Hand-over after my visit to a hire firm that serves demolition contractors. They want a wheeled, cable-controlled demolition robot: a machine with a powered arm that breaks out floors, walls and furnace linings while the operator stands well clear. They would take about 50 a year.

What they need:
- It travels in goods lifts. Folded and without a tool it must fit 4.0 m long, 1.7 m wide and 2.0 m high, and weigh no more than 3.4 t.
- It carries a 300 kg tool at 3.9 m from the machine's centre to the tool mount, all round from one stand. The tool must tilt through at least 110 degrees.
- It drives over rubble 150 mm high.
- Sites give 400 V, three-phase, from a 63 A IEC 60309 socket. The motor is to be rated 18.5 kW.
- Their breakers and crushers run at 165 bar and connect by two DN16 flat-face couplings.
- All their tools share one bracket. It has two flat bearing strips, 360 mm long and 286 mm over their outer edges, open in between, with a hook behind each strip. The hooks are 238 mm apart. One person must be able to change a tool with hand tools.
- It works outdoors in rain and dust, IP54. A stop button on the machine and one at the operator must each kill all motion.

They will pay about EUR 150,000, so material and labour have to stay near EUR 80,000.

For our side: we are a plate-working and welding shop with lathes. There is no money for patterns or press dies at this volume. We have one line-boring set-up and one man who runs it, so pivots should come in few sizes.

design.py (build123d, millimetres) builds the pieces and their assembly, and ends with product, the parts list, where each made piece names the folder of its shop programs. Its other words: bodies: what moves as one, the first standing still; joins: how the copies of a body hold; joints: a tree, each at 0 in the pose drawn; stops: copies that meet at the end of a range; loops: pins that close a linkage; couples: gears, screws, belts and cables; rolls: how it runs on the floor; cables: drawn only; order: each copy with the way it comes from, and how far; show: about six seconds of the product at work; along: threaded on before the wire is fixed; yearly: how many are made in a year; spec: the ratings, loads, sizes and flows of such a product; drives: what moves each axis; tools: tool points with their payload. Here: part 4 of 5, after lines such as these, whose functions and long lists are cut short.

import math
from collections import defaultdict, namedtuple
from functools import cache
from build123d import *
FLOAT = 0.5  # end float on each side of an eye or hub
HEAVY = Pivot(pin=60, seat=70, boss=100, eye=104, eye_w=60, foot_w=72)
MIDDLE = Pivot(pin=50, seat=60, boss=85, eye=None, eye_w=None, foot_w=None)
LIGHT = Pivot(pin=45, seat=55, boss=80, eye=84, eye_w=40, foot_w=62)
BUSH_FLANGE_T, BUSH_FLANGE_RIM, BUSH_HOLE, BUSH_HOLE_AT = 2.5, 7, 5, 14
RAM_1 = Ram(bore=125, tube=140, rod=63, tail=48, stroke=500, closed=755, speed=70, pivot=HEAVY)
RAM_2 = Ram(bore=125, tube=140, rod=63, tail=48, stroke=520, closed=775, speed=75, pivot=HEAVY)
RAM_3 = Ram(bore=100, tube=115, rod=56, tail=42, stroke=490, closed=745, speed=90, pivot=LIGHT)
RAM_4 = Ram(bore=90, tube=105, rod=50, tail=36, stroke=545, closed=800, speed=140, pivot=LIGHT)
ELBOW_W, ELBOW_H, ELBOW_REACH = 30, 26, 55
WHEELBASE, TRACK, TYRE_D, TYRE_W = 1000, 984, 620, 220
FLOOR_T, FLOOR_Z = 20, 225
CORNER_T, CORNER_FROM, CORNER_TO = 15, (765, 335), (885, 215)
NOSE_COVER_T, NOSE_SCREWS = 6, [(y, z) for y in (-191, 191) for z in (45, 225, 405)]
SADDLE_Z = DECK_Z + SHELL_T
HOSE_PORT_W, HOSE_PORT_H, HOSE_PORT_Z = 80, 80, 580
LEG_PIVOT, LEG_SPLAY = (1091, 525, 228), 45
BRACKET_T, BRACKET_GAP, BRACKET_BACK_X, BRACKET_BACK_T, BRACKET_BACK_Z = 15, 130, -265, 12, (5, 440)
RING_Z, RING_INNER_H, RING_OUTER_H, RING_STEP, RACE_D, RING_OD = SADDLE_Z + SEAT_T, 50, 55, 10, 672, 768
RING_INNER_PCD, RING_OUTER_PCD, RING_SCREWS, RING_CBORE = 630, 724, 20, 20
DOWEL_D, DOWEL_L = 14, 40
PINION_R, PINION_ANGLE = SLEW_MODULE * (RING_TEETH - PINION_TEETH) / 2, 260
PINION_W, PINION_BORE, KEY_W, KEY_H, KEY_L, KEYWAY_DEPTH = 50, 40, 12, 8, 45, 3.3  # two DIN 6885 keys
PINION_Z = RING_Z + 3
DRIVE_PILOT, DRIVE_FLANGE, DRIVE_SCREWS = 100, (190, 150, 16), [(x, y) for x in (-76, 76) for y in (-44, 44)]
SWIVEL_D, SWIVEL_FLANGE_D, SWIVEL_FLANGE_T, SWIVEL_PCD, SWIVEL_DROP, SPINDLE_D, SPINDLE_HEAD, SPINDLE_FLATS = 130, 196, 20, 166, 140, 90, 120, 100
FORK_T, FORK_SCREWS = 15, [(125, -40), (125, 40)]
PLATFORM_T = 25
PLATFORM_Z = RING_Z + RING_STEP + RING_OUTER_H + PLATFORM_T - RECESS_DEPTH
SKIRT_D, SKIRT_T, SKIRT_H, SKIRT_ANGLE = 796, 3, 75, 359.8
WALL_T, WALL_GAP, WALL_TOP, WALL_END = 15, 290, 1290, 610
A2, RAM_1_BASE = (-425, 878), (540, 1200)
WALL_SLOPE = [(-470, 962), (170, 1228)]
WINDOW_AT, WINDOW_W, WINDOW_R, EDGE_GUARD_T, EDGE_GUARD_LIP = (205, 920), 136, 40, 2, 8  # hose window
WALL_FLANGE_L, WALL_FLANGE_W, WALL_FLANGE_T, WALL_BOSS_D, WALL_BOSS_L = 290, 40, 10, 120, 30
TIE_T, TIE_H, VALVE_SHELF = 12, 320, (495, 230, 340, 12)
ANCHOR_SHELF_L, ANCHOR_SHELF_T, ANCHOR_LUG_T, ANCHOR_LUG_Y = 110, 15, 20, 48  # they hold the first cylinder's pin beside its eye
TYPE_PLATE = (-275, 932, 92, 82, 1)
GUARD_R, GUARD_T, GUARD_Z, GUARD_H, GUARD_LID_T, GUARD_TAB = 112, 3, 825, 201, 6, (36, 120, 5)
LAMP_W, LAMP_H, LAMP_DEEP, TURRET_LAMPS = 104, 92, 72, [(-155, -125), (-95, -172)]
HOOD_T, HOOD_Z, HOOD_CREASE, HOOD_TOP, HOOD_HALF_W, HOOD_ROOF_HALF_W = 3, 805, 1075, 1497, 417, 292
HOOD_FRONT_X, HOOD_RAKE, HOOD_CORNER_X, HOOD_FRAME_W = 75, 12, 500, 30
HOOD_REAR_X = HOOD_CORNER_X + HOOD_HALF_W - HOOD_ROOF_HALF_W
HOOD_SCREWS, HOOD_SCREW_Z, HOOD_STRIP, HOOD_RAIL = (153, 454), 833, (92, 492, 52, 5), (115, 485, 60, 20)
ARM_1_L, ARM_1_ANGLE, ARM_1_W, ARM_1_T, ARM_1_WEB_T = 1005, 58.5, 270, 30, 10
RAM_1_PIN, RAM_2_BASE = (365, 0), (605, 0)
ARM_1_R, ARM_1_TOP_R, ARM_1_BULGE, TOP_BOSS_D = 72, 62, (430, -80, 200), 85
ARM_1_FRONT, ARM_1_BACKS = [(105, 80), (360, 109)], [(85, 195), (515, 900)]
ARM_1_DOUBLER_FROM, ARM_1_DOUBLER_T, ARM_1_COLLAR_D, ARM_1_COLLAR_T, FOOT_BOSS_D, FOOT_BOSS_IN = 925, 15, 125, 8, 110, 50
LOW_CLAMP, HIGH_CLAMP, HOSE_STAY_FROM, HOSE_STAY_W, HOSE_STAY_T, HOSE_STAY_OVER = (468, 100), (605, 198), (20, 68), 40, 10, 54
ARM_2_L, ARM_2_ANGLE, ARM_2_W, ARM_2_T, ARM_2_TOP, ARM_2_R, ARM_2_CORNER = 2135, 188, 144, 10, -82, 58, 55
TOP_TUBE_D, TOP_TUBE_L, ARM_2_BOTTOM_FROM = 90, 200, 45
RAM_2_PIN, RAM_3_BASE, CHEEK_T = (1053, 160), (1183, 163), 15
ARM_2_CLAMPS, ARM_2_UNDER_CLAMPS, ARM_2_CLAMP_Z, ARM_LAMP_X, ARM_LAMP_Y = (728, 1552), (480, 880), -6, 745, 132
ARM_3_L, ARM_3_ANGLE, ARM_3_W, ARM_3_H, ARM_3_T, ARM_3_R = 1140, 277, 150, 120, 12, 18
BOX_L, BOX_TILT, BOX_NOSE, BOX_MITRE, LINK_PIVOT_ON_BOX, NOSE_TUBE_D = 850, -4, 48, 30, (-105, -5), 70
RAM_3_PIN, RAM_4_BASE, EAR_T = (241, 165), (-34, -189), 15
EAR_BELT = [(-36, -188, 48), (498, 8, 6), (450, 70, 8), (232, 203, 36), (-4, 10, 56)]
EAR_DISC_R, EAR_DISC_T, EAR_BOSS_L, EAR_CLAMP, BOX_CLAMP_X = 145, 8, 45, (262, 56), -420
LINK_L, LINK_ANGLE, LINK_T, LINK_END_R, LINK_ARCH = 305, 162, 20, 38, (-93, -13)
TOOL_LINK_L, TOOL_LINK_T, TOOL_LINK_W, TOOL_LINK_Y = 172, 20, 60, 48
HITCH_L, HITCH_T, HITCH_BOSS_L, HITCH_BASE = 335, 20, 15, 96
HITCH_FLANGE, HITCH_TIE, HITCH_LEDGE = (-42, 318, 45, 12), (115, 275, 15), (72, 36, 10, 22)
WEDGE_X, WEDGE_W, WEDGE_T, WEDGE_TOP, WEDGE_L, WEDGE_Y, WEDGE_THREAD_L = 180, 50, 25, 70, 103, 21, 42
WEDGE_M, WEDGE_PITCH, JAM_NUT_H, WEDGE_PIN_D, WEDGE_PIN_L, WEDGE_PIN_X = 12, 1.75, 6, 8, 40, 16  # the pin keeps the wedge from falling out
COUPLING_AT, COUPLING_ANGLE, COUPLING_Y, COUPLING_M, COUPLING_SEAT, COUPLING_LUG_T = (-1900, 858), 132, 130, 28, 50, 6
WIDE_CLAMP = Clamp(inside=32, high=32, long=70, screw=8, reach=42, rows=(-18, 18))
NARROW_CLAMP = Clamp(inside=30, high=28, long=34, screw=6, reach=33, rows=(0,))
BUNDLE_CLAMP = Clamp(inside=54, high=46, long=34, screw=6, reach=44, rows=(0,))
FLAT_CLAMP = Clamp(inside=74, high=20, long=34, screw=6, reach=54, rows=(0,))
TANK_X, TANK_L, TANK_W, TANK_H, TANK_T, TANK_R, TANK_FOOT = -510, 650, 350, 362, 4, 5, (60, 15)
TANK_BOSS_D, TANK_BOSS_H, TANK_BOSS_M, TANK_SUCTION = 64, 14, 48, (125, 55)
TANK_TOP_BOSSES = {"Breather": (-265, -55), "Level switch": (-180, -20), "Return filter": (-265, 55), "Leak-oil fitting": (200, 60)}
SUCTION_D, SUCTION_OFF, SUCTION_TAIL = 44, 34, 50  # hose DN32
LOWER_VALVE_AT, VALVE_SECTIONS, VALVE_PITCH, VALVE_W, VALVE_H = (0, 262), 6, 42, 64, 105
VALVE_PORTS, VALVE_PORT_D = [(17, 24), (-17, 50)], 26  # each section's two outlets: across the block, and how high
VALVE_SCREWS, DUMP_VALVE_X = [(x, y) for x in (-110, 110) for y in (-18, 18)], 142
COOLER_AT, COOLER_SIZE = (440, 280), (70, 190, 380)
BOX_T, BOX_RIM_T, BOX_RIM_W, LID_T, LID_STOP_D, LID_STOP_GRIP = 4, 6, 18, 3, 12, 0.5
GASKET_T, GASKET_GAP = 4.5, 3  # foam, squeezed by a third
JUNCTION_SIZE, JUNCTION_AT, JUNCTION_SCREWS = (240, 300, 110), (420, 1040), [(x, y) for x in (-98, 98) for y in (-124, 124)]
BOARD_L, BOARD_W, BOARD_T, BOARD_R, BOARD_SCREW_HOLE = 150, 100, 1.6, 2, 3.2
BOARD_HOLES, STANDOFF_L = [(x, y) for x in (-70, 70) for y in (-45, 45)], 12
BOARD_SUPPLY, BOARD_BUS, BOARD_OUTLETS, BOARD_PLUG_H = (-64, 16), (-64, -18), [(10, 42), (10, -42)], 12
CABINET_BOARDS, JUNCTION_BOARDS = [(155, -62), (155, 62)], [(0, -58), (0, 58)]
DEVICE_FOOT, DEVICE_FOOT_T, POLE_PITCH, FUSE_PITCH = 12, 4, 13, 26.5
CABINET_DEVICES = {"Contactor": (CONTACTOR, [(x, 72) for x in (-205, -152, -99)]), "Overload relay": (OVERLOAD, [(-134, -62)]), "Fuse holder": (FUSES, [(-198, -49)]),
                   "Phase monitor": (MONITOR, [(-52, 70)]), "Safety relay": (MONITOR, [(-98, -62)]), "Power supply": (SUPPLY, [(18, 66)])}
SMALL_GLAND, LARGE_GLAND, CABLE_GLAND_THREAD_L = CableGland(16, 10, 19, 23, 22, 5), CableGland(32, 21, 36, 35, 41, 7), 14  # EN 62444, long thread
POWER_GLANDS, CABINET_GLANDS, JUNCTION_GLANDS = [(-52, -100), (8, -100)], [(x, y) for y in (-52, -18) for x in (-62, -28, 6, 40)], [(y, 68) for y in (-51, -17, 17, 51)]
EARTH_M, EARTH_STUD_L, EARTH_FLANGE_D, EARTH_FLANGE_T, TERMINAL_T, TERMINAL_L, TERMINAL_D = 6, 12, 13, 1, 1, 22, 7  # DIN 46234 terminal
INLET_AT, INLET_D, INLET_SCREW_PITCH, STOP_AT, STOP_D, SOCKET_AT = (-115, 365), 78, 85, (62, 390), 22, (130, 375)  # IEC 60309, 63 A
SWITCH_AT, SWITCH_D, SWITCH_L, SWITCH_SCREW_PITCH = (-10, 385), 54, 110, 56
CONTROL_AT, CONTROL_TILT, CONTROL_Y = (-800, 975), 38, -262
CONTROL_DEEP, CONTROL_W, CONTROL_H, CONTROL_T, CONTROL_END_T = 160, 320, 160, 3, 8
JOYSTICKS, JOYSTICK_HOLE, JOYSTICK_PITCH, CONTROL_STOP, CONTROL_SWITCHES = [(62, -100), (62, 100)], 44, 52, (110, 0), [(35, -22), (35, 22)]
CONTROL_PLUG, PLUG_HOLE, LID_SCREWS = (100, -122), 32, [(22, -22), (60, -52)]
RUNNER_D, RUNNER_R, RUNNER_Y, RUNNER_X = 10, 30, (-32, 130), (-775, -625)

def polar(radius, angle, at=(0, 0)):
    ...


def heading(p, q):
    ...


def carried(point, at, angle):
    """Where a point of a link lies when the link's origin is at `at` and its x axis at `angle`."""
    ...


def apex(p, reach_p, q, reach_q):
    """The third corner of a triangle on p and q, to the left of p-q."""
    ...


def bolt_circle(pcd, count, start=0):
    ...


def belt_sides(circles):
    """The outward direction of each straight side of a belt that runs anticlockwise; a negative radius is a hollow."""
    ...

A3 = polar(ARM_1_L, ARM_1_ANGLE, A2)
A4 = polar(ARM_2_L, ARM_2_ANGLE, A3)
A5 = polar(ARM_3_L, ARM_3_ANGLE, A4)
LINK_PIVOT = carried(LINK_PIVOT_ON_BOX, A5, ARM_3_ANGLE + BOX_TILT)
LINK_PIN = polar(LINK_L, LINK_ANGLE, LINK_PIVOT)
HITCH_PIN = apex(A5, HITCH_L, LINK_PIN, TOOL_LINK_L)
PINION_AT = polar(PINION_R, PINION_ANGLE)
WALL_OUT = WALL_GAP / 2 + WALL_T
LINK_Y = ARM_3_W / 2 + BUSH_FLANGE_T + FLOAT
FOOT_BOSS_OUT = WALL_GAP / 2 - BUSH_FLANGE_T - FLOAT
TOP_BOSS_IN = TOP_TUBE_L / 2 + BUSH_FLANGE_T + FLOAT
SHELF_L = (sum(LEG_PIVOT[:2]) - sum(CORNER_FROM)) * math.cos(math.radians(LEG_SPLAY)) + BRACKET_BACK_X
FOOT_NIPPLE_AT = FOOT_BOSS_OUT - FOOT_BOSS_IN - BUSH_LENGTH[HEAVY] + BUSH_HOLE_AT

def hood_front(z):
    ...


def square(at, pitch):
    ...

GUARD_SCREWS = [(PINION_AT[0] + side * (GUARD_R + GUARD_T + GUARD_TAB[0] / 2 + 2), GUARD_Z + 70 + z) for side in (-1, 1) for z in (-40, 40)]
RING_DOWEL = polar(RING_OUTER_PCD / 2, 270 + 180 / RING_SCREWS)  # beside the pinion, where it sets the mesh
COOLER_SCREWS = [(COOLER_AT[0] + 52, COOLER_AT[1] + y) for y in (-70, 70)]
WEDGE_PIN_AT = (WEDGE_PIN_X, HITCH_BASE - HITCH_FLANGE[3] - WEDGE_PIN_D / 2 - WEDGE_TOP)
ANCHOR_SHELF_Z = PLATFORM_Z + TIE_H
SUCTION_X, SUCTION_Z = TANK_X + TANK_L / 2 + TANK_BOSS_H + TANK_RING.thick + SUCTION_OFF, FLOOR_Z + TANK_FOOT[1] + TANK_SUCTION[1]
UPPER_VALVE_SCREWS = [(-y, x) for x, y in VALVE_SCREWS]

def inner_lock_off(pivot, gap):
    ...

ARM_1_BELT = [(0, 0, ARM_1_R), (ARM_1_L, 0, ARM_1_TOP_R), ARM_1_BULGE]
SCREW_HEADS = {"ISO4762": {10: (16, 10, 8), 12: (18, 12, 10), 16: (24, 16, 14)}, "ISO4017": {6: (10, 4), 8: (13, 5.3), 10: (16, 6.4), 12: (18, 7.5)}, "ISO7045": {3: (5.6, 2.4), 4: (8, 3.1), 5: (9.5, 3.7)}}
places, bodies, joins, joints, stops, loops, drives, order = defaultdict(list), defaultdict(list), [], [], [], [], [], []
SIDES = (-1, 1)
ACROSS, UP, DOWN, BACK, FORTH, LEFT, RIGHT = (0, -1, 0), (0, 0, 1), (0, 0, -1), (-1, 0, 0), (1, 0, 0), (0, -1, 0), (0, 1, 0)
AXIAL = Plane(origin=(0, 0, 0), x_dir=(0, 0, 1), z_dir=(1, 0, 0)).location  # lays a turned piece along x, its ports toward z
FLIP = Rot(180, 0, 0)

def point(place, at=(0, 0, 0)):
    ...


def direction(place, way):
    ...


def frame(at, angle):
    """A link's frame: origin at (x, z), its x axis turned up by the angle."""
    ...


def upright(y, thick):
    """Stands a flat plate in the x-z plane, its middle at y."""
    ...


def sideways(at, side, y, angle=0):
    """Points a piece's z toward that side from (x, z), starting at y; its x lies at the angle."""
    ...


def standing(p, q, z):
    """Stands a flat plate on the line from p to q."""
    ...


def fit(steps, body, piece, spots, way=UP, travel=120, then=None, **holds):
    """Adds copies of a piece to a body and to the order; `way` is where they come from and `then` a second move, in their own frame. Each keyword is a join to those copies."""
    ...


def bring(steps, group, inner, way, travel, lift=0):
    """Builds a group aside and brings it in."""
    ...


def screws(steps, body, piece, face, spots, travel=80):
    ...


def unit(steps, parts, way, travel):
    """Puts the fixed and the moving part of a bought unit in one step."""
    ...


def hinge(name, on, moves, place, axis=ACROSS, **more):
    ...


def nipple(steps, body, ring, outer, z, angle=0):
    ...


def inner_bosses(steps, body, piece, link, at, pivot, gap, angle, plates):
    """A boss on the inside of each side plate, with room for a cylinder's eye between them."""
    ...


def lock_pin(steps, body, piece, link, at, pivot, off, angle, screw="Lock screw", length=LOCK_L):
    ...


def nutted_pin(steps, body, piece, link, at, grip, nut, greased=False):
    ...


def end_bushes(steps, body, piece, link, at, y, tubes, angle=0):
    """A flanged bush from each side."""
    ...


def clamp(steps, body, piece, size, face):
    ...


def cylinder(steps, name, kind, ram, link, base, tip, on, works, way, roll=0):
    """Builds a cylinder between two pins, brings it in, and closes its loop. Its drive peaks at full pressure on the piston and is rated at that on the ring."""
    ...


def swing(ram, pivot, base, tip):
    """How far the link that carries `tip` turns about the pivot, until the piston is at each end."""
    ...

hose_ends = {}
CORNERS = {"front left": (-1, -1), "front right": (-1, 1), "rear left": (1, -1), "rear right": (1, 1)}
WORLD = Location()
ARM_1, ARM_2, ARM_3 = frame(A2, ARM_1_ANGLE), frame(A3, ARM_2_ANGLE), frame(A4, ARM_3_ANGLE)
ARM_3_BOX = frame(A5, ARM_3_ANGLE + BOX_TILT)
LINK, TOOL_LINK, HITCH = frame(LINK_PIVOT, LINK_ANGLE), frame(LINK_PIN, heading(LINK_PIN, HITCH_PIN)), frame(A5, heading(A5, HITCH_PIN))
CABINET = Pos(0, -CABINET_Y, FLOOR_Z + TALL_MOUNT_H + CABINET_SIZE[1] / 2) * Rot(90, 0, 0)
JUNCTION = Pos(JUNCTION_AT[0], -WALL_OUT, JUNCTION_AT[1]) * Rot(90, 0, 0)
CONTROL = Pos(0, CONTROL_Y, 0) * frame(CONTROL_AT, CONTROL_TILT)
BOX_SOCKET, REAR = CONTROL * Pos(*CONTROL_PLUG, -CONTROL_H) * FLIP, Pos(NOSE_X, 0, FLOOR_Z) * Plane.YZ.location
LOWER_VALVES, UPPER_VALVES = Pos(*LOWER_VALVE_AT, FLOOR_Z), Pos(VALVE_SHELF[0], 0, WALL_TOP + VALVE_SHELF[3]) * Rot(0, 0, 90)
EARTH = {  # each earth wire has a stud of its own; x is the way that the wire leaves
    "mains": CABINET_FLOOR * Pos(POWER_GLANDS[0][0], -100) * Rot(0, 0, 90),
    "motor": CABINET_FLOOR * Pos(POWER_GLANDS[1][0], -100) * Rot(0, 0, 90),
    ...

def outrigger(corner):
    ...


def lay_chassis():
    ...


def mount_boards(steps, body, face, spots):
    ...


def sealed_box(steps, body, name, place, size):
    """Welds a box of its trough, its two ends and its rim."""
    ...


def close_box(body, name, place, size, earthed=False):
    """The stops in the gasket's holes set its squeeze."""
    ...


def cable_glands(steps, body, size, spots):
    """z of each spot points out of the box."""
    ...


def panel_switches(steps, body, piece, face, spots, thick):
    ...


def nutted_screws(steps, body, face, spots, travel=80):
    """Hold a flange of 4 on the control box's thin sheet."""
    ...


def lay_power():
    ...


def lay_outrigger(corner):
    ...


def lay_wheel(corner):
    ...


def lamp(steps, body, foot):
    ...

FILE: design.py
def lay_turret():
    on, steps, top = "turret", [], Pos(0, 0, PLATFORM_Z)
    unit(order, [("chassis", "Swivel body", Pos(0, 0, SADDLE_Z)), (on, "Swivel spindle", Pos(0, 0, SADDLE_Z))], UP, 250)
    screws(order, "chassis", "Screw M10", Pos(0, 0, SADDLE_Z + SWIVEL_FLANGE_T), bolt_circle(SWIVEL_PCD, 4, 45))
    unit(order, [("chassis", "Slew ring inner", Pos(0, 0, RING_Z)), (on, "Slew ring outer", Pos(0, 0, RING_Z))], UP, 320)
    screws(order, "chassis", "Screw M16", Pos(0, 0, RING_Z + RING_INNER_H - RING_CBORE), bolt_circle(RING_INNER_PCD, RING_SCREWS))

    platform = fit(steps, on, "Platform", top * Pos(0, 0, -PLATFORM_T))
    fit(steps, on, "Skirt", top * Pos(0, 0, -PLATFORM_T - SKIRT_H), DOWN, weld=platform)
    walls = fit(steps, on, "Turret wall", [upright(side * (WALL_GAP + WALL_T) / 2, WALL_T) for side in SIDES], RIGHT, weld=platform)
    anchors = inner_bosses(steps, on, "Anchor boss", WORLD, RAM_1_BASE, HEAVY, WALL_GAP, 0, walls)
    tie = fit(steps, on, "Wall tie", frame((WALL_END - 15, PLATFORM_Z), 90), DOWN, weld=walls + platform)
    shelves = fit(steps, on, "Anchor shelf", Pos(WALL_END, 0, ANCHOR_SHELF_Z) * Rot(0, 0, 180), BACK, 150, weld=walls + tie)
    shelves += fit(steps, on, "Valve shelf", Pos(VALVE_SHELF[0], 0, WALL_TOP), weld=walls)
    for side, anchor in zip(SIDES, anchors):
        fit(steps, on, "Anchor lug", upright(side * ANCHOR_LUG_Y, ANCHOR_LUG_T), FORTH, weld=shelves + anchor)
    for side, wall in zip(SIDES, walls):
        fit(steps, on, "Wall boss", sideways(A2, side, WALL_OUT), weld=[wall])
        fit(steps, on, "Wall flange", frame(WALL_SLOPE[0], heading(*WALL_SLOPE)) * Pos(20, side * (WALL_OUT + WALL_FLANGE_W / 2), -WALL_FLANGE_T), weld=[wall])
    fit(steps, on, "Hood rail", [upright(side * (HOOD_HALF_W - HOOD_RAIL[3] / 2), HOOD_RAIL[3]) for side in SIDES], RIGHT, weld=platform)
    fit(steps, on, "Type plate", sideways(TYPE_PLATE[:2], -1, WALL_OUT), glue=walls[:1])
    fit(steps, on, "Edge guard", [sideways(WINDOW_AT, side, WALL_GAP / 2) for side in SIDES], UP, 40)
    bring(order, "turret frame", steps, UP, 400)
    fit(order, on, "Dowel", top * Pos(*RING_DOWEL, -DOWEL_L), UP, 60, press=platform)
    screws(order, on, "Screw M16", top, bolt_circle(RING_OUTER_PCD, RING_SCREWS), 60)
    fit(order, on, "Swivel fork", top, UP, 220)
    screws(order, on, "Screw M10", top * Pos(0, 0, FORK_T), FORK_SCREWS)

    steps, drive, gear = [], top * Pos(*PINION_AT), Pos(*PINION_AT, PINION_Z) * Rot(0, 0, PINION_ANGLE)
    by = unit(steps, [(on, "Slew drive", drive), ("slew pinion", "Slew drive shaft", gear)], UP, 100)
    fit(steps, "slew pinion", "Key", [gear * Rot(0, 0, turn) * Pos(0, 0, PINION_W / 2) for turn in (0, 180)], FORTH, 40)
    fit(steps, "slew pinion", "Pinion", gear, DOWN)
    fit(steps, "slew pinion", "Pinion washer", gear * FLIP)
    fit(steps, "slew pinion", "Bolt M12, thread lock", gear * FLIP * Pos(0, 0, 6))
    bring(order, "slew drive", steps, UP, 600)
    screws(order, on, "Screw M12", drive * Pos(0, 0, DRIVE_FLANGE[2]), DRIVE_SCREWS)
    hinge("slew", "chassis", on, Pos(0, 0, RING_Z + 30), UP)
    hinge("slew pinion", on, "slew pinion", gear, UP)
    drives.append({"joint": "slew", "by": by, "rated": 4800, "peak": 6000, "speed": 30, "brake": True})

    steps, lid_at = [], Pos(*PINION_AT, GUARD_Z + GUARD_H)
    guard = fit(steps, on, "Drive guard", Pos(*PINION_AT, GUARD_Z))
    fit(steps, on, "Guard lid", lid_at, weld=guard)
    fit(steps, on, "Guard tab", [sideways((PINION_AT[0] + side * (GUARD_R + GUARD_T + GUARD_TAB[0] / 2), GUARD_Z + 70), -1, WALL_OUT, 90 - 90 * side) for side in SIDES], FORTH, weld=guard)
    lamp(steps, on, lid_at * Pos(*TURRET_LAMPS[0], GUARD_LID_T) * Rot(0, 0, 180))
    bring(order, "drive guard", steps, LEFT, 300)
    fit(order, on, "Bolt M8, thread lock", [sideways(at, -1, WALL_OUT + GUARD_TAB[2]) for at in GUARD_SCREWS], UP, 40)
    lamp(order, on, lid_at * Pos(*TURRET_LAMPS[1]) * Rot(0, 0, -90) * FLIP)

    fit(order, on, "Upper valve block", UPPER_VALVES)
    fit(order, on, "Bolt M10, thread lock", [Pos(VALVE_SHELF[0] + x, y, WALL_TOP) * FLIP for x, y in UPPER_VALVE_SCREWS], UP, 27, then=(-400, 0, 0))
    fit(order, on, "Oil cooler", top * Pos(*COOLER_AT), UP, 600)
    screws(order, on, "Bolt M10, thread lock", top * Pos(0, 0, 8), COOLER_SCREWS)

    steps = []
    sealed_box(steps, on, "Junction box", JUNCTION, JUNCTION_SIZE)
    cable_glands(steps, on, SMALL_GLAND, [JUNCTION * Pos(end * JUNCTION_SIZE[0] / 2, *at) * Rot(0, 90 * end, 0) for end in SIDES for at in JUNCTION_GLANDS])
    mount_boards(steps, on, JUNCTION * Pos(0, 0, BOX_T), JUNCTION_BOARDS)
    bring(order, "junction box", steps, LEFT, 300)
    screws(order, on, "Bolt M8, thread lock", JUNCTION * Pos(0, 0, BOX_T), JUNCTION_SCREWS, 150)
    close_box(on, "Junction box", JUNCTION, JUNCTION_SIZE)


def lay_hood():
    on, steps = "turret", []
    roof = fit(steps, on, "Hood roof", Pos(hood_front(HOOD_TOP), 0, HOOD_TOP))
    back = fit(steps, on, "Hood back", Pos(HOOD_REAR_X, 0, HOOD_Z) * Plane.YZ.location, weld=roof)
    sides = fit(steps, on, "Hood left side", WORLD, LEFT, weld=roof) + fit(steps, on, "Hood right side", WORLD, RIGHT, weld=roof)
    for side, panel in zip(SIDES, sides):
        fit(steps, on, "Hood corner", standing((HOOD_CORNER_X, side * HOOD_HALF_W), (HOOD_REAR_X, side * HOOD_ROOF_HALF_W), 0) * Pos(0, 0, -HOOD_T * max(side, 0)), (0, 0, -side), weld=[panel] + back)
        fit(steps, on, "Hood strip", upright(side * (HOOD_HALF_W + HOOD_T + HOOD_STRIP[3] / 2), HOOD_STRIP[3]), (0, 0, -side), weld=[panel])
    fit(steps, on, "Hood frame", Pos(HOOD_FRONT_X, 0, HOOD_Z) * Rot(0, HOOD_RAKE, 0) * Plane.YZ.location * Pos(0, 0, -HOOD_T), DOWN, weld=sides + roof)
    bring(order, "hood", steps, UP, 800)
    fit(order, on, "Bolt M10, thread lock", [sideways((x, HOOD_SCREW_Z), side, HOOD_HALF_W + HOOD_T + HOOD_STRIP[3]) for side in SIDES for x in HOOD_SCREWS])


def lay_first_arm():
    on, steps, tip = "first arm", [], carried(RAM_1_PIN, A2, ARM_1_ANGLE)
    cylinder(order, "first cylinder", "First cylinder", RAM_1, WORLD, RAM_1_BASE, tip, "turret", on, FORTH)
    lock_pin(order, "turret", "Anchor pin", WORLD, RAM_1_BASE, HEAVY, inner_lock_off(HEAVY, WALL_GAP), 0)

    near = fit(steps, on, "First arm plate", ARM_1 * upright(-(ARM_1_W - ARM_1_T) / 2, ARM_1_T))
    webs = fit(steps, on, "First arm front", ARM_1 * frame(ARM_1_FRONT[0], heading(*ARM_1_FRONT)) * Pos(0, 0, -ARM_1_WEB_T), RIGHT, 300, weld=near)
    for piece, (x, _) in zip(("First arm lower back", "First arm upper back"), ARM_1_BACKS):
        webs += fit(steps, on, piece, ARM_1 * frame((0, 4 - ARM_1_R), belt_sides(ARM_1_BELT)[0] + 90) * Pos(x, 0, 0), RIGHT, 300, weld=near)
    sides = near + fit(steps, on, "First arm plate", ARM_1 * upright((ARM_1_W - ARM_1_T) / 2, ARM_1_T), DOWN, weld=webs)
    feet = []
    for side, plate in zip(SIDES, sides):
        doubler = fit(steps, on, "First arm doubler", ARM_1 * Pos(ARM_1_L, 0, 0) * upright(side * (ARM_1_W + ARM_1_DOUBLER_T) / 2, ARM_1_DOUBLER_T), (0, 0, -side), weld=[plate])
        fit(steps, on, "Top boss", ARM_1 * sideways((ARM_1_L, 0), side, TOP_BOSS_IN), weld=[plate] + doubler)
        feet += fit(steps, on, "Foot boss", ARM_1 * sideways((0, 0), side, FOOT_BOSS_IN, 110), weld=[plate])
        fit(steps, on, "Collar boss", [ARM_1 * sideways(at, -side, -ARM_1_W / 2, angle) for at, angle in ((RAM_1_PIN, -70), (RAM_2_BASE, 80))], DOWN, 150, weld=[plate])
        for piece in ("Low hose stay", "High hose stay"):
            fit(steps, on, piece, ARM_1 * upright(side * (ARM_1_W + HOSE_STAY_T) / 2, HOSE_STAY_T), (0, 0, -side), weld=[plate])
    end_bushes(steps, on, "Large flanged bush", ARM_1, (0, 0), FOOT_BOSS_OUT, feet, 110)
    for side in SIDES:
        nipple(steps, on, ARM_1 * sideways((0, 0), side, FOOT_BOSS_IN, 110), FOOT_BOSS_D, FOOT_NIPPLE_AT)
        for at in (LOW_CLAMP, HIGH_CLAMP):
            clamp(steps, on, "Bundle clamp", BUNDLE_CLAMP, ARM_1 * sideways(at, side, ARM_1_W / 2 + HOSE_STAY_T))
    bring(order, on, steps, BACK, 900)
    nutted_pin(order, "turret", "Foot pin", WORLD, A2, 2 * (WALL_OUT + WALL_BOSS_L), "Round nut KM10")
    lock_pin(order, on, "First arm pin", ARM_1, RAM_1_PIN, HEAVY, inner_lock_off(HEAVY, ARM_1_W), -70)
    hinge(on, "turret", on, ARM_1, range=swing(RAM_1, A2, RAM_1_BASE, tip))


def lay_second_arm():
    on, steps = "second arm", []
    base, tip = carried(RAM_2_BASE, A2, ARM_1_ANGLE), carried(RAM_2_PIN, A3, ARM_2_ANGLE)
    cylinder(order, "second cylinder", "Second cylinder", RAM_2, WORLD, base, tip, "first arm", on, FORTH)
    lock_pin(order, "first arm", "First arm pin", ARM_1, RAM_2_BASE, HEAVY, inner_lock_off(HEAVY, ARM_1_W), 80)

    near = fit(steps, on, "Second arm web", ARM_2 * upright(-(ARM_2_W - ARM_2_T) / 2, ARM_2_T))
    flanges = fit(steps, on, "Second arm top", ARM_2, RIGHT, 200, weld=near) + fit(steps, on, "Second arm bottom", ARM_2 * Pos(ARM_2_BOTTOM_FROM, 0, ARM_2_R - ARM_2_T), RIGHT, 200, weld=near)
    webs = near + fit(steps, on, "Second arm web", ARM_2 * upright((ARM_2_W - ARM_2_T) / 2, ARM_2_T), DOWN, weld=flanges)
    top_at, elbow_at = ARM_2 * sideways((0, 0), 1, -TOP_TUBE_L / 2, -120), ARM_2 * sideways((ARM_2_L, 0), 1, -ARM_2_W / 2)
    top, elbow = fit(steps, on, "Top tube", top_at, UP, 250, weld=webs), fit(steps, on, "Elbow tube", elbow_at, UP, 250, weld=webs)
    cheeks = [fit(steps, on, "Cheek", ARM_2 * upright(side * (ARM_2_W + CHEEK_T) / 2, CHEEK_T), (0, 0, -side), weld=[plate])[0] for side, plate in zip(SIDES, webs)]
    inner_bosses(steps, on, "Large cheek boss", ARM_2, RAM_2_PIN, HEAVY, ARM_2_W, 90, cheeks)
    inner_bosses(steps, on, "Small cheek boss", ARM_2, RAM_3_BASE, LIGHT, ARM_2_W, 90, cheeks)
    fit(steps, on, "Lamp bracket", ARM_2 * Pos(ARM_LAMP_X, 0, ARM_2_R) * Rot(0, 0, 180), weld=near)
    end_bushes(steps, on, "Large flanged bush", ARM_2, (0, 0), TOP_TUBE_L / 2, top, -120)
    end_bushes(steps, on, "Middle flanged bush", ARM_2, (ARM_2_L, 0), ARM_2_W / 2, elbow)
    for ring, outer, z in [(top_at, TOP_TUBE_D, BUSH_HOLE_AT), (top_at, TOP_TUBE_D, TOP_TUBE_L - BUSH_HOLE_AT), (elbow_at, MIDDLE.boss, ARM_2_W / 2)]:
        nipple(steps, on, ring, outer, z)
    for face in [ARM_2 * sideways((x, ARM_2_CLAMP_Z), side, ARM_2_W / 2) for side in SIDES for x in ARM_2_CLAMPS]:
        clamp(steps, on, "Wide clamp", WIDE_CLAMP, face)
    for x in ARM_2_UNDER_CLAMPS:
        clamp(steps, on, "Flat clamp", FLAT_CLAMP, ARM_2 * Pos(x, 0, ARM_2_R))
    lamp(steps, on, ARM_2 * Pos(ARM_LAMP_X, -ARM_LAMP_Y, ARM_2_R + GUARD_LID_T))
    bring(order, on, steps, direction(ARM_2, DOWN), 400)
    nutted_pin(order, "first arm", "Top pin", WORLD, A3, ARM_1_W + 2 * ARM_1_DOUBLER_T, "Round nut KM10")
    lock_pin(order, on, "Large cheek pin", ARM_2, RAM_2_PIN, HEAVY, inner_lock_off(HEAVY, ARM_2_W), 90)
    hinge(on, "first arm", on, ARM_2, range=swing(RAM_2, A3, base, tip))


def parked(side):
    """Where a tool line's coupling waits; its y points to the arm."""
    return Pos(0, side * COUPLING_Y, 0) * frame(COUPLING_AT, COUPLING_ANGLE) * AXIAL * Rot(0, 0, 90 - 90 * side)


def lay_third_arm():
    on, steps = "third arm", []
    base, tip = carried(RAM_3_BASE, A3, ARM_2_ANGLE), carried(RAM_3_PIN, A4, ARM_3_ANGLE)
    cylinder(order, "third cylinder", "Third cylinder", RAM_3, WORLD, base, tip, "second arm", on, FORTH)
    lock_pin(order, "second arm", "Small cheek pin", ARM_2, RAM_3_BASE, LIGHT, inner_lock_off(LIGHT, ARM_2_W), 90)

    box = fit(steps, on, "Third arm box", ARM_3_BOX)
    tubes = [fit(steps, on, "Nose tube", ARM_3_BOX * sideways(at, 1, -ARM_3_W / 2), UP, 200, weld=box) for at in ((0, 0), LINK_PIVOT_ON_BOX)]
    fit(steps, on, "Box top cap", ARM_3_BOX * frame((-BOX_L, 0), 90), weld=box)
    fit(steps, on, "Box nose cap", ARM_3_BOX * frame((BOX_NOSE, 0), BOX_MITRE - 90), weld=box)
    ears = []
    for side in SIDES:
        ears += fit(steps, on, "Ear", ARM_3 * upright(side * (ARM_3_W + EAR_T) / 2, EAR_T), (0, 0, -side), weld=box)
        disc = fit(steps, on, "Ear doubler", ARM_3 * upright(side * (ARM_3_W / 2 + EAR_T + EAR_DISC_T / 2), EAR_DISC_T), (0, 0, -side), weld=ears[-1:])
        fit(steps, on, "Elbow boss", ARM_3 * sideways((0, 0), side, ARM_3_W / 2), weld=ears[-1:] + disc)
    inner_bosses(steps, on, "Ear boss", ARM_3, RAM_3_PIN, LIGHT, ARM_3_W, 45, ears)
    inner_bosses(steps, on, "Ear boss", ARM_3, RAM_4_BASE, LIGHT, ARM_3_W, -95, ears)
    crown = belt_sides(EAR_BELT)[-1]
    fit(steps, on, "Ear bridge", ARM_3 * frame(polar(EAR_BELT[0][2], crown, EAR_BELT[0]), crown - 90), weld=ears)
    under_lug = [parked(side) * Pos(0, 0, COUPLING_SEAT - COUPLING_LUG_T) for side in SIDES]
    fit(steps, on, "Coupling lug", under_lug, LEFT, weld=box)
    fit(steps, on, "Hose coupling", [parked(side) for side in SIDES])
    fit(steps, on, "Bulkhead nut", [spot * FLIP for spot in under_lug])
    for at, tube in zip(((0, 0), LINK_PIVOT_ON_BOX), tubes):
        end_bushes(steps, on, "Small flanged bush", ARM_3_BOX, at, ARM_3_W / 2, tube)
    for side in SIDES:
        clamp(steps, on, "Narrow clamp", NARROW_CLAMP, ARM_3 * sideways(EAR_CLAMP, side, ARM_3_W / 2 + EAR_T))
        clamp(steps, on, "Narrow clamp", NARROW_CLAMP, ARM_3_BOX * sideways((BOX_CLAMP_X, 0), side, ARM_3_W / 2))
    bring(order, on, steps, BACK, 500)
    nutted_pin(order, on, "Elbow pin", WORLD, A4, ARM_3_W + 2 * EAR_BOSS_L, "Round nut KM8")
    lock_pin(order, on, "Ear pin", ARM_3, RAM_3_PIN, LIGHT, inner_lock_off(LIGHT, ARM_3_W), 45)
    hinge(on, "second arm", on, ARM_3, range=swing(RAM_3, A4, base, tip))


def lay_wedge(steps, on, side, flange, ledge):
    """With its screw run in, the wedge lifts out of the tool's hook."""
    top = HITCH * Pos(WEDGE_X, side * (LINK_Y + HITCH_T + WEDGE_Y), WEDGE_TOP)
    free, inner = WEDGE_TOP - sum(HITCH_LEDGE[2:]) - SCREW_HEADS["ISO4017"][WEDGE_M][1], []
    lift = free - JAM_NUT_H
    wedge = fit(inner, on, "Lock wedge", top * upright(0, WEDGE_T))
    nut = fit(inner, on, "Jam nut", top * FLIP)
    screw = fit(inner, f"{on} screw", "Wedge screw", top * Pos(0, 0, -free) * FLIP)
    bring(steps, on, inner, direction(HITCH, UP), 150)
    pin = fit(steps, on, "Wedge pin", top * sideways(WEDGE_PIN_AT, side, -WEDGE_T / 2), UP, 60, press=wedge)
    turns = round(360 * lift / WEDGE_PITCH)
    joints.append({"name": f"{on} lift", "type": "slide", "on": "hitch", "moves": on, "at": point(top), "axis": direction(top, DOWN), "range": [0, lift], "after": {f"{on} screw": turns}, "holds_by": "hand"})
    joints.append({"name": f"{on} screw", "type": "screw", "on": on, "moves": f"{on} screw", "at": point(top), "axis": direction(top, UP), "pitch": WEDGE_PITCH, "range": [0, turns], "holds_by": nut + screw})
    stops.extend({"joint": f"{on} lift", "at": at, "between": pair} for at, pair in ((0, [*pin, flange]), (lift, [*screw, ledge])))


def lay_hitch():
    base = carried(RAM_4_BASE, A4, ARM_3_ANGLE)
    cylinder(order, "tilt cylinder", "Tilt cylinder", RAM_4, WORLD, base, LINK_PIN, "third arm", "links", DOWN)
    lock_pin(order, "third arm", "Ear pin", ARM_3, RAM_4_BASE, LIGHT, inner_lock_off(LIGHT, ARM_3_W), -95)

    on, steps, bosses = "tool link", [], []
    tube = fit(steps, on, "Tool link tube", TOOL_LINK * sideways((TOOL_LINK_L, 0), 1, -ARM_3_W / 2))
    for side in SIDES:
        plate = fit(steps, on, "Tool link plate", TOOL_LINK * upright(side * TOOL_LINK_Y, TOOL_LINK_T), BACK, weld=tube)
        spot = TOOL_LINK * sideways((0, 0), side, LIGHT.eye_w / 2 + FLOAT, -100)
        bosses.append((spot, fit(steps, on, "Tool link boss", spot, weld=plate)))
    end_bushes(steps, on, "Small flanged bush", TOOL_LINK, (TOOL_LINK_L, 0), ARM_3_W / 2, tube)
    for spot, name in bosses:
        fit(steps, on, "Small eye bush", spot, press=name)
        nipple(steps, on, spot, LIGHT.boss, LIGHT.eye_w / 2)
    bring(order, on, steps, BACK, 300)
    for side in SIDES:
        fit(order, "links", "Arched link", LINK * upright(side * (LINK_Y + LINK_T / 2), LINK_T), (0, 0, -side))
    for at in (LINK_PIVOT, LINK_PIN):
        nutted_pin(order, "links", "Link pin", WORLD, at, 2 * (LINK_Y + LINK_T), "Round nut KM8", greased=True)

    on, steps, face, parts = "hitch", [], LINK_Y + HITCH_T, defaultdict(list)
    tie = fit(steps, on, "Hitch tie", HITCH * Pos(HITCH_TIE[0], 0, HITCH_BASE - HITCH_TIE[2] - 6))
    for side in SIDES:
        plate = fit(steps, on, "Hitch plate", HITCH * upright(side * (LINK_Y + HITCH_T / 2), HITCH_T), (0, 0, -side), weld=tie)
        fit(steps, on, "Hitch boss", [HITCH * sideways((x, 0), side, face) for x in (0, HITCH_L)], weld=plate)
        for piece, x, z, thick in (("Hitch flange", 0, HITCH_BASE - HITCH_FLANGE[3], HITCH_FLANGE[3]), ("Hitch ledge", WEDGE_X, HITCH_LEDGE[3], HITCH_LEDGE[2])):
            parts[piece] += fit(steps, on, piece, HITCH * Pos(x, side * face, z + thick / 2) * Rot(90 - 90 * side, 0, 0) * Pos(0, 0, -thick / 2), RIGHT, weld=plate)
    for side, hand, flange, ledge in zip(SIDES, ("left", "right"), parts["Hitch flange"], parts["Hitch ledge"]):
        lay_wedge(steps, f"{hand} wedge", side, flange, ledge)
    bring(order, on, steps, direction(HITCH, UP), 90)
    for at in (A5, HITCH_PIN):
        nutted_pin(order, on, "Hitch pin", WORLD, at, 2 * (face + HITCH_BOSS_L), "Round nut KM8", greased=True)

    turns = [heading(A5, apex(A5, HITCH_L, polar(LINK_L, LINK_ANGLE + turn, LINK_PIVOT), TOOL_LINK_L)) - heading(A5, HITCH_PIN) for turn in swing(RAM_4, LINK_PIVOT, base, LINK_PIN)]
    hinge("tool tilt", "third arm", on, HITCH, range=[round((turn + 180) % 360 - 180, 1) for turn in turns])
    hinge("link swing", "third arm", "links", LINK)
    hinge("tool link swing", "links", "tool link", TOOL_LINK)
    loops.append({"between": ["tool link", on], "at": point(HITCH, (HITCH_L, 0, 0)), "axis": list(ACROSS)})

def lay_control_box():
    on, steps, top, panel = "control box", [], CONTROL * Pos(0, 0, CONTROL_T), []
    box = fit(steps, on, "Control box", CONTROL)
    for side in SIDES:
        end = fit(steps, on, "Control box end", CONTROL * upright(side * (CONTROL_W - CONTROL_END_T) / 2, CONTROL_END_T), (0, 0, -side), weld=box)
        fit(steps, on, "Strap lug", CONTROL * upright(side * (CONTROL_W + CONTROL_T) / 2, CONTROL_T), (0, 0, -side), weld=end)
    fit(steps, on, "Runner", [upright(CONTROL_Y + y, 0) for y in RUNNER_Y], UP, 400, weld=box)
    fit(steps, on, "Control socket", BOX_SOCKET)
    nutted_screws(steps, on, BOX_SOCKET, square((0, 0), PLUG_HOLE))
    fit(steps, on, "Control plug", BOX_SOCKET)
    lid = fit(panel, on, "Control panel", CONTROL)
    fit(panel, on, "Panel gasket", CONTROL * Pos(0, 0, -GASKET_T), DOWN, 150, glue=lid)
    screws(panel, on, "Joystick", top, JOYSTICKS)
    nutted_screws(panel, on, top, [spot for at in JOYSTICKS for spot in square(at, JOYSTICK_PITCH)], 160)
    panel_switches(panel, on, "Emergency stop", top, [CONTROL_STOP], CONTROL_T)
    panel_switches(panel, on, "Selector switch", top, CONTROL_SWITCHES, CONTROL_T)
    bring(steps, "control panel", panel, direction(CONTROL, UP), 150)
    fit(steps, on, "Screw M5", [CONTROL * sideways(at, side, CONTROL_W / 2 + CONTROL_T + 0.2) for side in SIDES for at in LID_SCREWS], UP, 30)
    bring(order, on, steps, CARRY_OFF, 600)
    joints.append({"name": "take control box", "type": "slide", "on": "chassis", "moves": on, "at": point(CONTROL), "axis": list(CARRY_OFF), "range": [0, 2000], "loose": True})


CARRY_OFF = (0.36, -0.8, 0.48)
lay_chassis()
lay_power()
for name in CORNERS:
    lay_outrigger(name)
for name in CORNERS:
    lay_wheel(name)
lay_turret()
lay_first_arm()
lay_hood()
lay_second_arm()
lay_third_arm()
lay_hitch()
lay_control_box()


# ======== Hoses and cables ========

cables = []
RUBBER, SHEATH, EARTH_WIRE = "#45443f rubber", "#2b2c2e plastic", "#9db22f plastic"
SIGNAL_HOSE_D, LEG_HOSE_D, HOSE_D, PRESSURE_HOSE_D, MAIN_HOSE_D, RETURN_HOSE_D = 10, 13, 16, 24, 26, 28
ARM_1_FACE, ARM_2_UNDER, OVER_TANK = ARM_1_W / 2 + HOSE_STAY_T, ARM_2_R + 11, FLOOR_Z + TANK_FOOT[1] + TANK_H + 2 * TANK_BOSS_H + 6


def via(body, place, *spots, side=1):
    """Stations of a line on a body; `side` mirrors y. Six numbers give a point and the line's heading there."""
    return [(body, point(place, (s[0], side * s[1], s[2])), len(s) > 3 and direction(place, (s[3], side * s[4], s[5]))) for s in spots]


def line(d, finish, *parts):
    stations = sum(parts, [])
    points = [Vector(at) for _, at, _ in stations]
    chords = [(b - a).normalized() for a, b in zip(points, points[1:])]
    ways = [Vector(given or come + go).normalized() for (_, _, given), come, go in zip(stations, [chords[0], *chords], [*chords, chords[-1]])]
    cables.append({"d": d, "finish": finish, "through": [[body, at, [round(v, 3) for v in way]] for (body, at, _), way in zip(stations, ways)]})


def into_elbow(name, port):
    return via(*hose_ends[name][port], (ELBOW_REACH, 0, 11, -1, 0, 0))


def section_x(section):
    return VALVE_PITCH * (section - (VALVE_SECTIONS - 1) / 2)


def lower_outlet(section, port):
    across, high = VALVE_PORTS[port]
    return via("chassis", LOWER_VALVES, (section_x(section), across, VALVE_H + high, *UP))


def upper_outlet(section, port):
    across, high = VALVE_PORTS[port]
    return via("turret", UPPER_VALVES, (section_x(section), across + VALVE_PORT_D / 2, VALVE_H + high - 12, *RIGHT))


def hull(*spots, side=1):
    return via("chassis", WORLD, *spots, side=side)


def deck(*spots, side=1):
    return via("turret", WORLD, *spots, side=side)


def tank_port(piece, off, way):
    x, y = TANK_TOP_BOSSES[piece]
    return hull((TANK_X + x + off, y, OVER_TANK, way, 0, 0))


def pipe_chassis():
    tail, block_end, block_top = TANK_SUCTION[0] - SUCTION_TAIL, VALVE_PITCH * VALVE_SECTIONS / 2 + 35, FLOOR_Z + VALVE_H
    line(SUCTION_D, RUBBER, hull((SUCTION_X, tail, SUCTION_Z), (SUCTION_X, -tail, SUCTION_Z)))  # tank to pump
    line(PRESSURE_HOSE_D, RUBBER, hull((-60, 61, 440, *RIGHT), (-100, 160, 445), (-200, 205, 455), (-305, 230, 440), (-355, 250, 355), (-280, 262, 280), (-block_end, 262, 275, *FORTH)))  # pump to valves
    line(RETURN_HOSE_D, RUBBER, hull((block_end, 262, 275, *FORTH), (260, 262, 280), (350, 245, 375), (270, 215, 485), (80, 205, 570), (-120, 165, 625), (-330, 130, 625), (-600, 70, OVER_TANK)),
         tank_port("Return filter", 42, -1))  # valves to filter
    line(HOSE_D, RUBBER, hull((-45, 45, 490, *UP), (-75, 58, 590), (-170, 60, OVER_TANK)), tank_port("Leak-oil fitting", 15, -1))  # the pump's leak oil
    for side, d in zip(SIDES, (PRESSURE_HOSE_D, RETURN_HOSE_D)):  # to and from the swivel
        line(d, RUBBER, hull((side * 2 * VALVE_PITCH, 262, block_top, *UP), (side * 2 * VALVE_PITCH, 262, 440, *UP), (side * 50, 180, 575), (side * 22, 61, 595, *LEFT)))
    line(SIGNAL_HOSE_D, RUBBER, hull((0, 262, block_top, *UP), (0, 245, 470), (0, 150, 555), (0, SWIVEL_D / 2, 562, *LEFT)))  # load signal from the turret
    line(SIGNAL_HOSE_D, RUBBER, hull((-DUMP_VALVE_X, 262, block_top, *UP), (-145, 235, 460), (-130, 130, 505), (-105, 22, 508, *LEFT)))  # and on to the pump
    for port, lane in enumerate((279, 245)):
        for corner, section in {"front right": 0, "front left": 1, "rear left": 4, "rear right": 5}.items():
            (sx, sy), x = CORNERS[corner], section_x(section)
            crossing = hull((x, lane - 15, 500), (sx * (100 + 30 * port), 130, 600), (sx * (100 + 30 * port), -130, 600), (sx * 215, -lane, 590)) if sy < 0 else hull((x + sx * 30, lane, 510), (sx * 240, lane, 580))
            wall = BRACKET_BACK_X - SHELF_L - CORNER_T
            window_z, nose = HOSE_PORT_Z - LEG_PIVOT[2], -sx * sy
            turn = [(-320, 50, window_z + 15), (-325, 105, 430), (-410, 85, 560), (-445, 40, 635), (-395, 5, 665)] if port else [(-260, -5, window_z + 8)]
            way = via("chassis", outrigger(corner), (wall - 5, 30 * port - 15, window_z, *FORTH), *turn, side=nose)
            line(LEG_HOSE_D, RUBBER, lower_outlet(section, port), crossing, hull((sx * 680, sy * (lane - 25), 580)), way, into_elbow(f"{corner} cylinder", 1 - port))
    for side, section in zip(SIDES, (2, 3)):  # each line feeds one motor of a side and goes on to the other, so that the two run in parallel
        for port, end in enumerate(SIDES):
            crossing = [(end * 70, -215, 470), (end * 130, -130, 560), (end * 135, 140, 572)] if side < 0 else [(end * 60, 300, 470)]
            line(HOSE_D, RUBBER, lower_outlet(section, port), hull(*crossing, (end * 330, 235, 560 if side < 0 else 505), (end * 470, 230, 480), (end * WHEELBASE / 2, 230, 378, *DOWN), side=side))
            y, z = 280 + 25 * port, 635 - 22 * port
            line(HOSE_D, RUBBER, hull((-WHEELBASE / 2, y, 388, *UP), (-465, y, z - 70), (-330, 310, z, *FORTH), (330, 310, z, *FORTH), (465, y, z - 70), (WHEELBASE / 2, y, 388, *DOWN), side=side))


def pipe_turret():
    block_end = VALVE_PITCH * VALVE_SECTIONS / 2 + 35
    line(PRESSURE_HOSE_D, RUBBER, deck((60, 0, 885, *FORTH), (150, 45, 905), (195, 150, 945), (240, 235, 1060), (320, 280, 1280), (430, 285, 1380), (495, block_end, 1385, *LEFT)))  # swivel to valves
    line(RETURN_HOSE_D, RUBBER, deck((495, block_end, 1335, *RIGHT), (480, 270, 1295), (450, 310, 1180, *DOWN)))  # valves to cooler
    line(RETURN_HOSE_D, RUBBER, deck((405, 250, 835, *BACK), (290, 240, 850), (215, 150, 880), (170, 40, 860), (60, 0, 845, *BACK)))  # cooler to swivel
    line(SIGNAL_HOSE_D, RUBBER, deck((44, 10, 925, *FORTH), (130, 50, 935), (170, 150, 965), (215, 215, 1080), (330, 230, 1290), (440, 225, 1355), (475, block_end, 1360, *LEFT)))  # load signal
    for port, y in enumerate((-222, -254)):
        line(HOSE_D, RUBBER, upper_outlet(0, port), deck((360, -135, 1390), (255, y + 20, 1260), (140, y, 1100), (20, y, 1062, *BACK)))  # slew motor
    for port, (y, way) in enumerate([(95, [(180, 60, 1080), (250, 0, 1075)]), (112, [(230, 80, 1095), (110, 15, 1085)])]):
        line(HOSE_D, RUBBER, upper_outlet(3, port), deck((340, 50, 1400), (225, y, 1290), (170 + 60 * port, y, 1160), *way), into_elbow("first cylinder", port))


def up_first_arm(side, lane):
    """From the hood over the slew guard, in a loop round the first arm's foot, and into its lower clamp."""
    y = 245 + 18 * lane
    return (deck((330, 150 + 12 * lane, 1420), (235, y - 25, 1380), (80, y, 1265), (-70, y, 1150), (-225, y, 1000), (-310, y, 885), (-395, y - 5, 862), (-470, y - 20, 935), side=side)
            + via("first arm", ARM_1, (290, 175 + 5 * lane, 118 - 8 * lane), (LOW_CLAMP[0], ARM_1_FACE + 10, LOW_CLAMP[1] + 16 * (1 - lane) - 1, *FORTH), side=side))


def pipe_arm():
    for side in SIDES:
        arm = lambda body, place, *spots: via(body, place, *spots, side=side)
        tool_y, cheek_y = ARM_2_W / 2 + 16, ARM_2_W / 2 + CHEEK_T + 16
        line(MAIN_HOSE_D, RUBBER, upper_outlet(2, (1 + side) // 2),
             deck((350, 110, 1440), (235, 200, 1445), (130, 215, 1425), (48, 215, 1360), (-42, 215, 1240), (-135, 220, 1120), (-210, 222, 990), (-290, 222, 865), (-407, 222, 823), (-519, 222, 889), side=side),
             arm("first arm", ARM_1, (200, 190, 185), (LOW_CLAMP[0], ARM_1_FACE + 32, LOW_CLAMP[1], 1, 0, -0.3), (680, 165, 0), (808, 160, -20), (895, 168, 60)),
             arm("second arm", ARM_2, (230, 125, -65), (375, 100, -65), (ARM_2_CLAMPS[0], tool_y, ARM_2_CLAMP_Z, *FORTH), (850, cheek_y + 2, 6), (1150, cheek_y, 38), (1400, cheek_y, 15),
                 (ARM_2_CLAMPS[1], tool_y, ARM_2_CLAMP_Z, *FORTH), (1760, tool_y + 6, -45), (1910, 105, -70), (2005, 135, -25)),
             arm("third arm", ARM_3, (EAR_CLAMP[0] - 180, 130, 72), (EAR_CLAMP[0], ARM_3_W / 2 + EAR_T + 14, EAR_CLAMP[1], *FORTH), (440, 114, 44)),
             arm("third arm", ARM_3_BOX, (-580, 94, 14), (BOX_CLAMP_X, ARM_3_W / 2 + 14, 0, *FORTH)),
             arm("third arm", WORLD, (-1862, 120, 545), (-1810, 135, 390), (-1704, 140, 315), (-1600, 140, 335), (-1560, 140, 420), (-1610, 140, 530), (-1758, 135, 695)), via("third arm", parked(side), (0, 0, 0, *UP)))
        loop = [(-270, 148, 1385), (-310, 130, 1435), (-385, 100, 1446), (-458, 100, 1412)] + ([(-528, 85, 1350), (-610, 25, 1318)] if side < 0 else [(-470, 85, 1335), (-390, 25, 1300)])
        line(HOSE_D, RUBBER, upper_outlet(4, (1 - side) // 2), up_first_arm(side, 0), arm("first arm", WORLD, *loop), into_elbow("second cylinder", (1 - side) // 2))
        for port in (0, 1):
            lane, y = 1 + port, 9 + 17 * port
            over = (arm("first arm", ARM_1, (HIGH_CLAMP[0], ARM_1_FACE + 12 + 20 * port, HIGH_CLAMP[1], 1, 0, 0.35))
                    + arm("first arm", WORLD, (-215 + 10 * port, 170 + 18 * port, 1570 - 8 * port), (-70, 188 + 18 * port, 1560 - 20 * port), (15 + 22 * port, 195 + 18 * port, 1615), (-15 + 20 * port, 200 + 15 * port, 1695))
                    + arm("second arm", ARM_2, (190, 180, 12 + 20 * port), (285, 110, 68 + 12 * port), *((x, y, ARM_2_UNDER, *FORTH) for x in ARM_2_UNDER_CLAMPS), (1330, y, ARM_2_UNDER + 4, 1, 0, 0.05)))
            if side < 0:
                loop = [(-1345, 75, 1440), (-1345, 90, 1330), (-1385, 50, 1250), (-1470, 8, 1212)] if port else [(-1400, 75, 1440), (-1455, 105, 1360), (-1435, 95, 1276), (-1350, 55, 1245), (-1240, 10, 1268)]
                line(HOSE_D, RUBBER, upper_outlet(1, port), up_first_arm(side, lane), over, arm("second arm", WORLD, *loop), into_elbow("third cylinder", port))
            else:
                loop = arm("second arm", WORLD, (-1400, 60, 1440), (-1465 - 20 * port, 85, 1340), (-1450 - 25 * port, 85, 1176), (-1480 - 30 * port, 80, 1060 + 45 * port), (-1606, 70, 1010 + 60 * port))
                down = [(-2030, 45, 1200), (-2085, 15, 1060)] if port else [(-1990, 30, 1225), (-2055, 15, 1180), (-2113, 0, 1232)]
                line(HOSE_D, RUBBER, upper_outlet(5, port), up_first_arm(side, lane), over, loop,
                     arm("third arm", WORLD, (-1705, 60, 1108 + 20 * port), (-1745, 42 + 18 * port, 1245), (-1820, 42 + 18 * port, 1310), (-1925, 40 + 18 * port, 1290), *down), into_elbow("tilt cylinder", port))


def plug(boards, board, at, off=0):
    return (boards[board][0] + at[0] + off, boards[board][1] + at[1], BOX_T + STANDOFF_L + BOARD_T + BOARD_PLUG_H)


def terminal(piece, copy=0, end=1, off=0):
    """The row of screws on a device's upper or lower shoulder."""
    device, spots = CABINET_DEVICES[piece]
    return (spots[copy][0] + off, spots[copy][1] + end * (device.high + 45) / 4, BOX_T + device.deep - 25)


def arch(body, box, start, end, top):
    """Rises from one point of a box to the height `top`, and comes down on another."""
    span, way = math.dist(start[:2], end[:2]), heading(start, end)
    radius, level = min(span / 2, top - max(start[2], end[2]), 36), (*polar(1, way), 0)
    spots = [(*start, *UP), (*start[:2], top - radius, *UP), (*polar(radius, way, start), top, *level), (*polar(-radius, way, end), top, *level), (*end[:2], top - radius, *DOWN), (*end, *DOWN)]
    return via(body, box, *(spot for before, spot in zip([None, *spots], spots) if not before or math.dist(before[:3], spot[:3]) > 1))


def link_wire(d, start, end, top):
    line(d, SHEATH, arch("chassis", CABINET, start, end, top))


def into_cabinet(size, at, lane):
    """Down behind the cabinet, `lane` off its gland, and in."""
    return via("chassis", CABINET, (at[0], at[1] + lane, -size.high - lane, *LEFT), (*at, -size.high, *UP))


def earth_lug(name, way=1):
    return via("chassis", EARTH[name], (TERMINAL_L, 0, EARTH_FLANGE_T + TERMINAL_D / 2 - 0.5, way, 0, 0))


def wire_power():
    on, back, poles = "chassis", REAR * Pos(0, 0, NOSE_COVER_T), (-POLE_PITCH, 0, POLE_PITCH)
    main, delta, star = ((lambda end, off, copy=copy: terminal("Contactor", copy, end, off)) for copy in range(3))
    mains, motor = ([(*at, CABLE_GLAND_THREAD_L) for at in (gland, *(polar(ring, -90 + 360 * k / count, gland) for k in range(count)))] for gland, ring, count in zip(POWER_GLANDS, (5, 6), (4, 8)))
    line(14, SHEATH, via(on, back, (*INLET_AT, -45, *DOWN), (SWITCH_AT[0] - SWITCH_D / 2, SWITCH_AT[1], 10 - SWITCH_L, *FORTH)))
    line(20, SHEATH, via(on, back, (*SWITCH_AT, -SWITCH_L, *DOWN)), hull((500, -135, 615), (200, -140, 625), (30, -105, 600), (-52, -88, 490)), into_cabinet(LARGE_GLAND, POWER_GLANDS[0], 65), via(on, CABINET, (*mains[0], *UP)))
    line(18, SHEATH, hull((385, -85, 585, *LEFT), (335, -160, 578), (200, -160, 545), (70, -120, 500)), into_cabinet(LARGE_GLAND, POWER_GLANDS[1], 58), via(on, CABINET, (*motor[0], *UP)))
    for k, off in enumerate(poles):  # the three phases: star for the start, then delta; the star contactor has its bridge
        fuse = (k - 1) * FUSE_PITCH
        for d, start, end, top in [(6, mains[2 + k], terminal("Fuse holder", 0, -1, fuse), 112), (6, terminal("Fuse holder", off=fuse), main(1, off), 114), (5, main(1, off), delta(1, off), 94),
                                   (5, main(-1, off), terminal("Overload relay", off=off), 92), (5, delta(-1, poles[k - 2]), star(-1, off), 92),
                                   (4, motor[2 + k], terminal("Overload relay", 0, -1, off), 104), (4, motor[5 + k], star(-1, off), 108)]:
            link_wire(d, start, end, top + 7 * k)
    for d, start, end, top in [(6, terminal("Fuse holder", off=-FUSE_PITCH), terminal("Power supply", end=-1), 130), (5, terminal("Fuse holder"), terminal("Phase monitor", 0, -1, -5), 124),
                               (4, terminal("Phase monitor", 0, -1, 5), terminal("Safety relay"), 100), (4, terminal("Overload relay", off=18), terminal("Safety relay", off=-6), 90),
                               (3, motor[8], terminal("Overload relay", 0, -1, 18), 100), (7, terminal("Power supply", 0, -1, -22), terminal("Safety relay", off=6), 116)]:
        link_wire(d, start, end, top)
    for k, fed in enumerate((main(1, 18), star(1, -18), delta(1, -18))):  # the coils' feeds: to the main coil, and to the break contacts of star and delta
        link_wire(4, plug(CABINET_BOARDS, 1, BOARD_OUTLETS[0], 6 * k - 12), fed, 121 + 5 * k)
    for contactor, other, top in ((delta, star, 112), (star, delta, 118)):  # interlock: each of the two coils is fed through the other's break contact
        link_wire(4, other(-1, -18), contactor(1, 18), top)
    for d, name, core in ((6, "mains", mains[1]), (4, "motor", motor[1])):
        line(d, EARTH_WIRE, earth_lug(name), via(on, CABINET, (*core, *DOWN)))
    line(5, EARTH_WIRE, earth_lug("to lid"), via(on, CABINET, (165, -122, 98), (222, -85, 110), (212, -40, 130)), earth_lug("lid", -1))
    line(6, EARTH_WIRE, earth_lug("to chassis"), hull((102, -165, 255)), earth_lug("chassis", -1))
    line(5, EARTH_WIRE, earth_lug("rear cover"), via(on, back, *((INLET_AT[0], INLET_AT[1] - y, z, *way) for y, z, way in [(64, -34, DOWN), (64, -64, DOWN), (40, -88, RIGHT), (16, -64, UP), (16, -45, UP)])))


def wire_chassis():
    on, back, board = "chassis", REAR * Pos(0, 0, NOSE_COVER_T), lambda *where: plug(CABINET_BOARDS, *where)

    def through(gland, end, top):
        at = CABINET_GLANDS[gland]
        return into_cabinet(SMALL_GLAND, at, 44 if gland < 4 else 32) + arch(on, CABINET, (*at, 0), end, top)

    for k in (0, 1):
        link_wire(7, terminal("Safety relay", 0, -1, 8 * k - 4), board(k, BOARD_SUPPLY), 104 + 8 * k)
    link_wire(5, board(0, BOARD_BUS), board(1, BOARD_BUS), 60)
    for k, (y, gland, outlet) in enumerate([(205, 2, (0, BOARD_OUTLETS[0])), (319, 3, (0, BOARD_OUTLETS[1])), (212, 6, (1, BOARD_OUTLETS[1]))]):  # looms of the valve coils
        x = section_x(2 * k) + VALVE_PITCH / 2
        line(8, SHEATH, hull((x, y, 284, *UP), (x, y, 335), (x / 2 - 20, 185, 420), (-15 + 10 * k, 70, 530), (-5 + 12 * k, -70, 522)), through(gland, board(*outlet), 66 + 9 * k))
    line(6, SHEATH, hull((DUMP_VALVE_X, 262, FLOOR_Z + VALVE_H + 60, *UP), (125, 215, 470), (50, 90, 528), (40, -80, 522)), through(7, board(1, BOARD_OUTLETS[0], 8), 70))
    line(10, SHEATH, hull((0, -SWIVEL_D / 2, 600, *LEFT), (-15, -125, 560)), through(5, terminal("Power supply", 0, -1, 20), 124))  # slip ring
    link_wire(5, (*CABINET_GLANDS[5], 0), board(1, BOARD_BUS, 6), 100)  # its CAN pair
    line(8, SHEATH, via(on, back, (*SOCKET_AT, -20, *DOWN)), hull((700, 110, 635), (400, 0, 638), (120, -110, 620), (-15, -120, 520)), through(1, board(0, BOARD_BUS, -6), 58))
    link_wire(5, (*CABINET_GLANDS[1], 0), terminal("Safety relay", off=6), 106)  # the control box's stop channels
    link_wire(4, (*CABINET_GLANDS[1], 0), board(0, BOARD_OUTLETS[0], -16), 50)  # and its 24 V, from behind the board's fuse
    line(6, SHEATH, via(on, back, (*STOP_AT, -47, *DOWN)), hull((600, -40, 640), (300, -110, 638), (40, -160, 600), (-55, -135, 490)), through(0, terminal("Safety relay", off=-6), 96))
    line(6, SHEATH, tank_port("Level switch", 15, 1), hull((-400, -40, OVER_TANK), (-160, -130, 610), (-75, -140, 510)), through(4, board(1, BOARD_BUS, -6), 102))
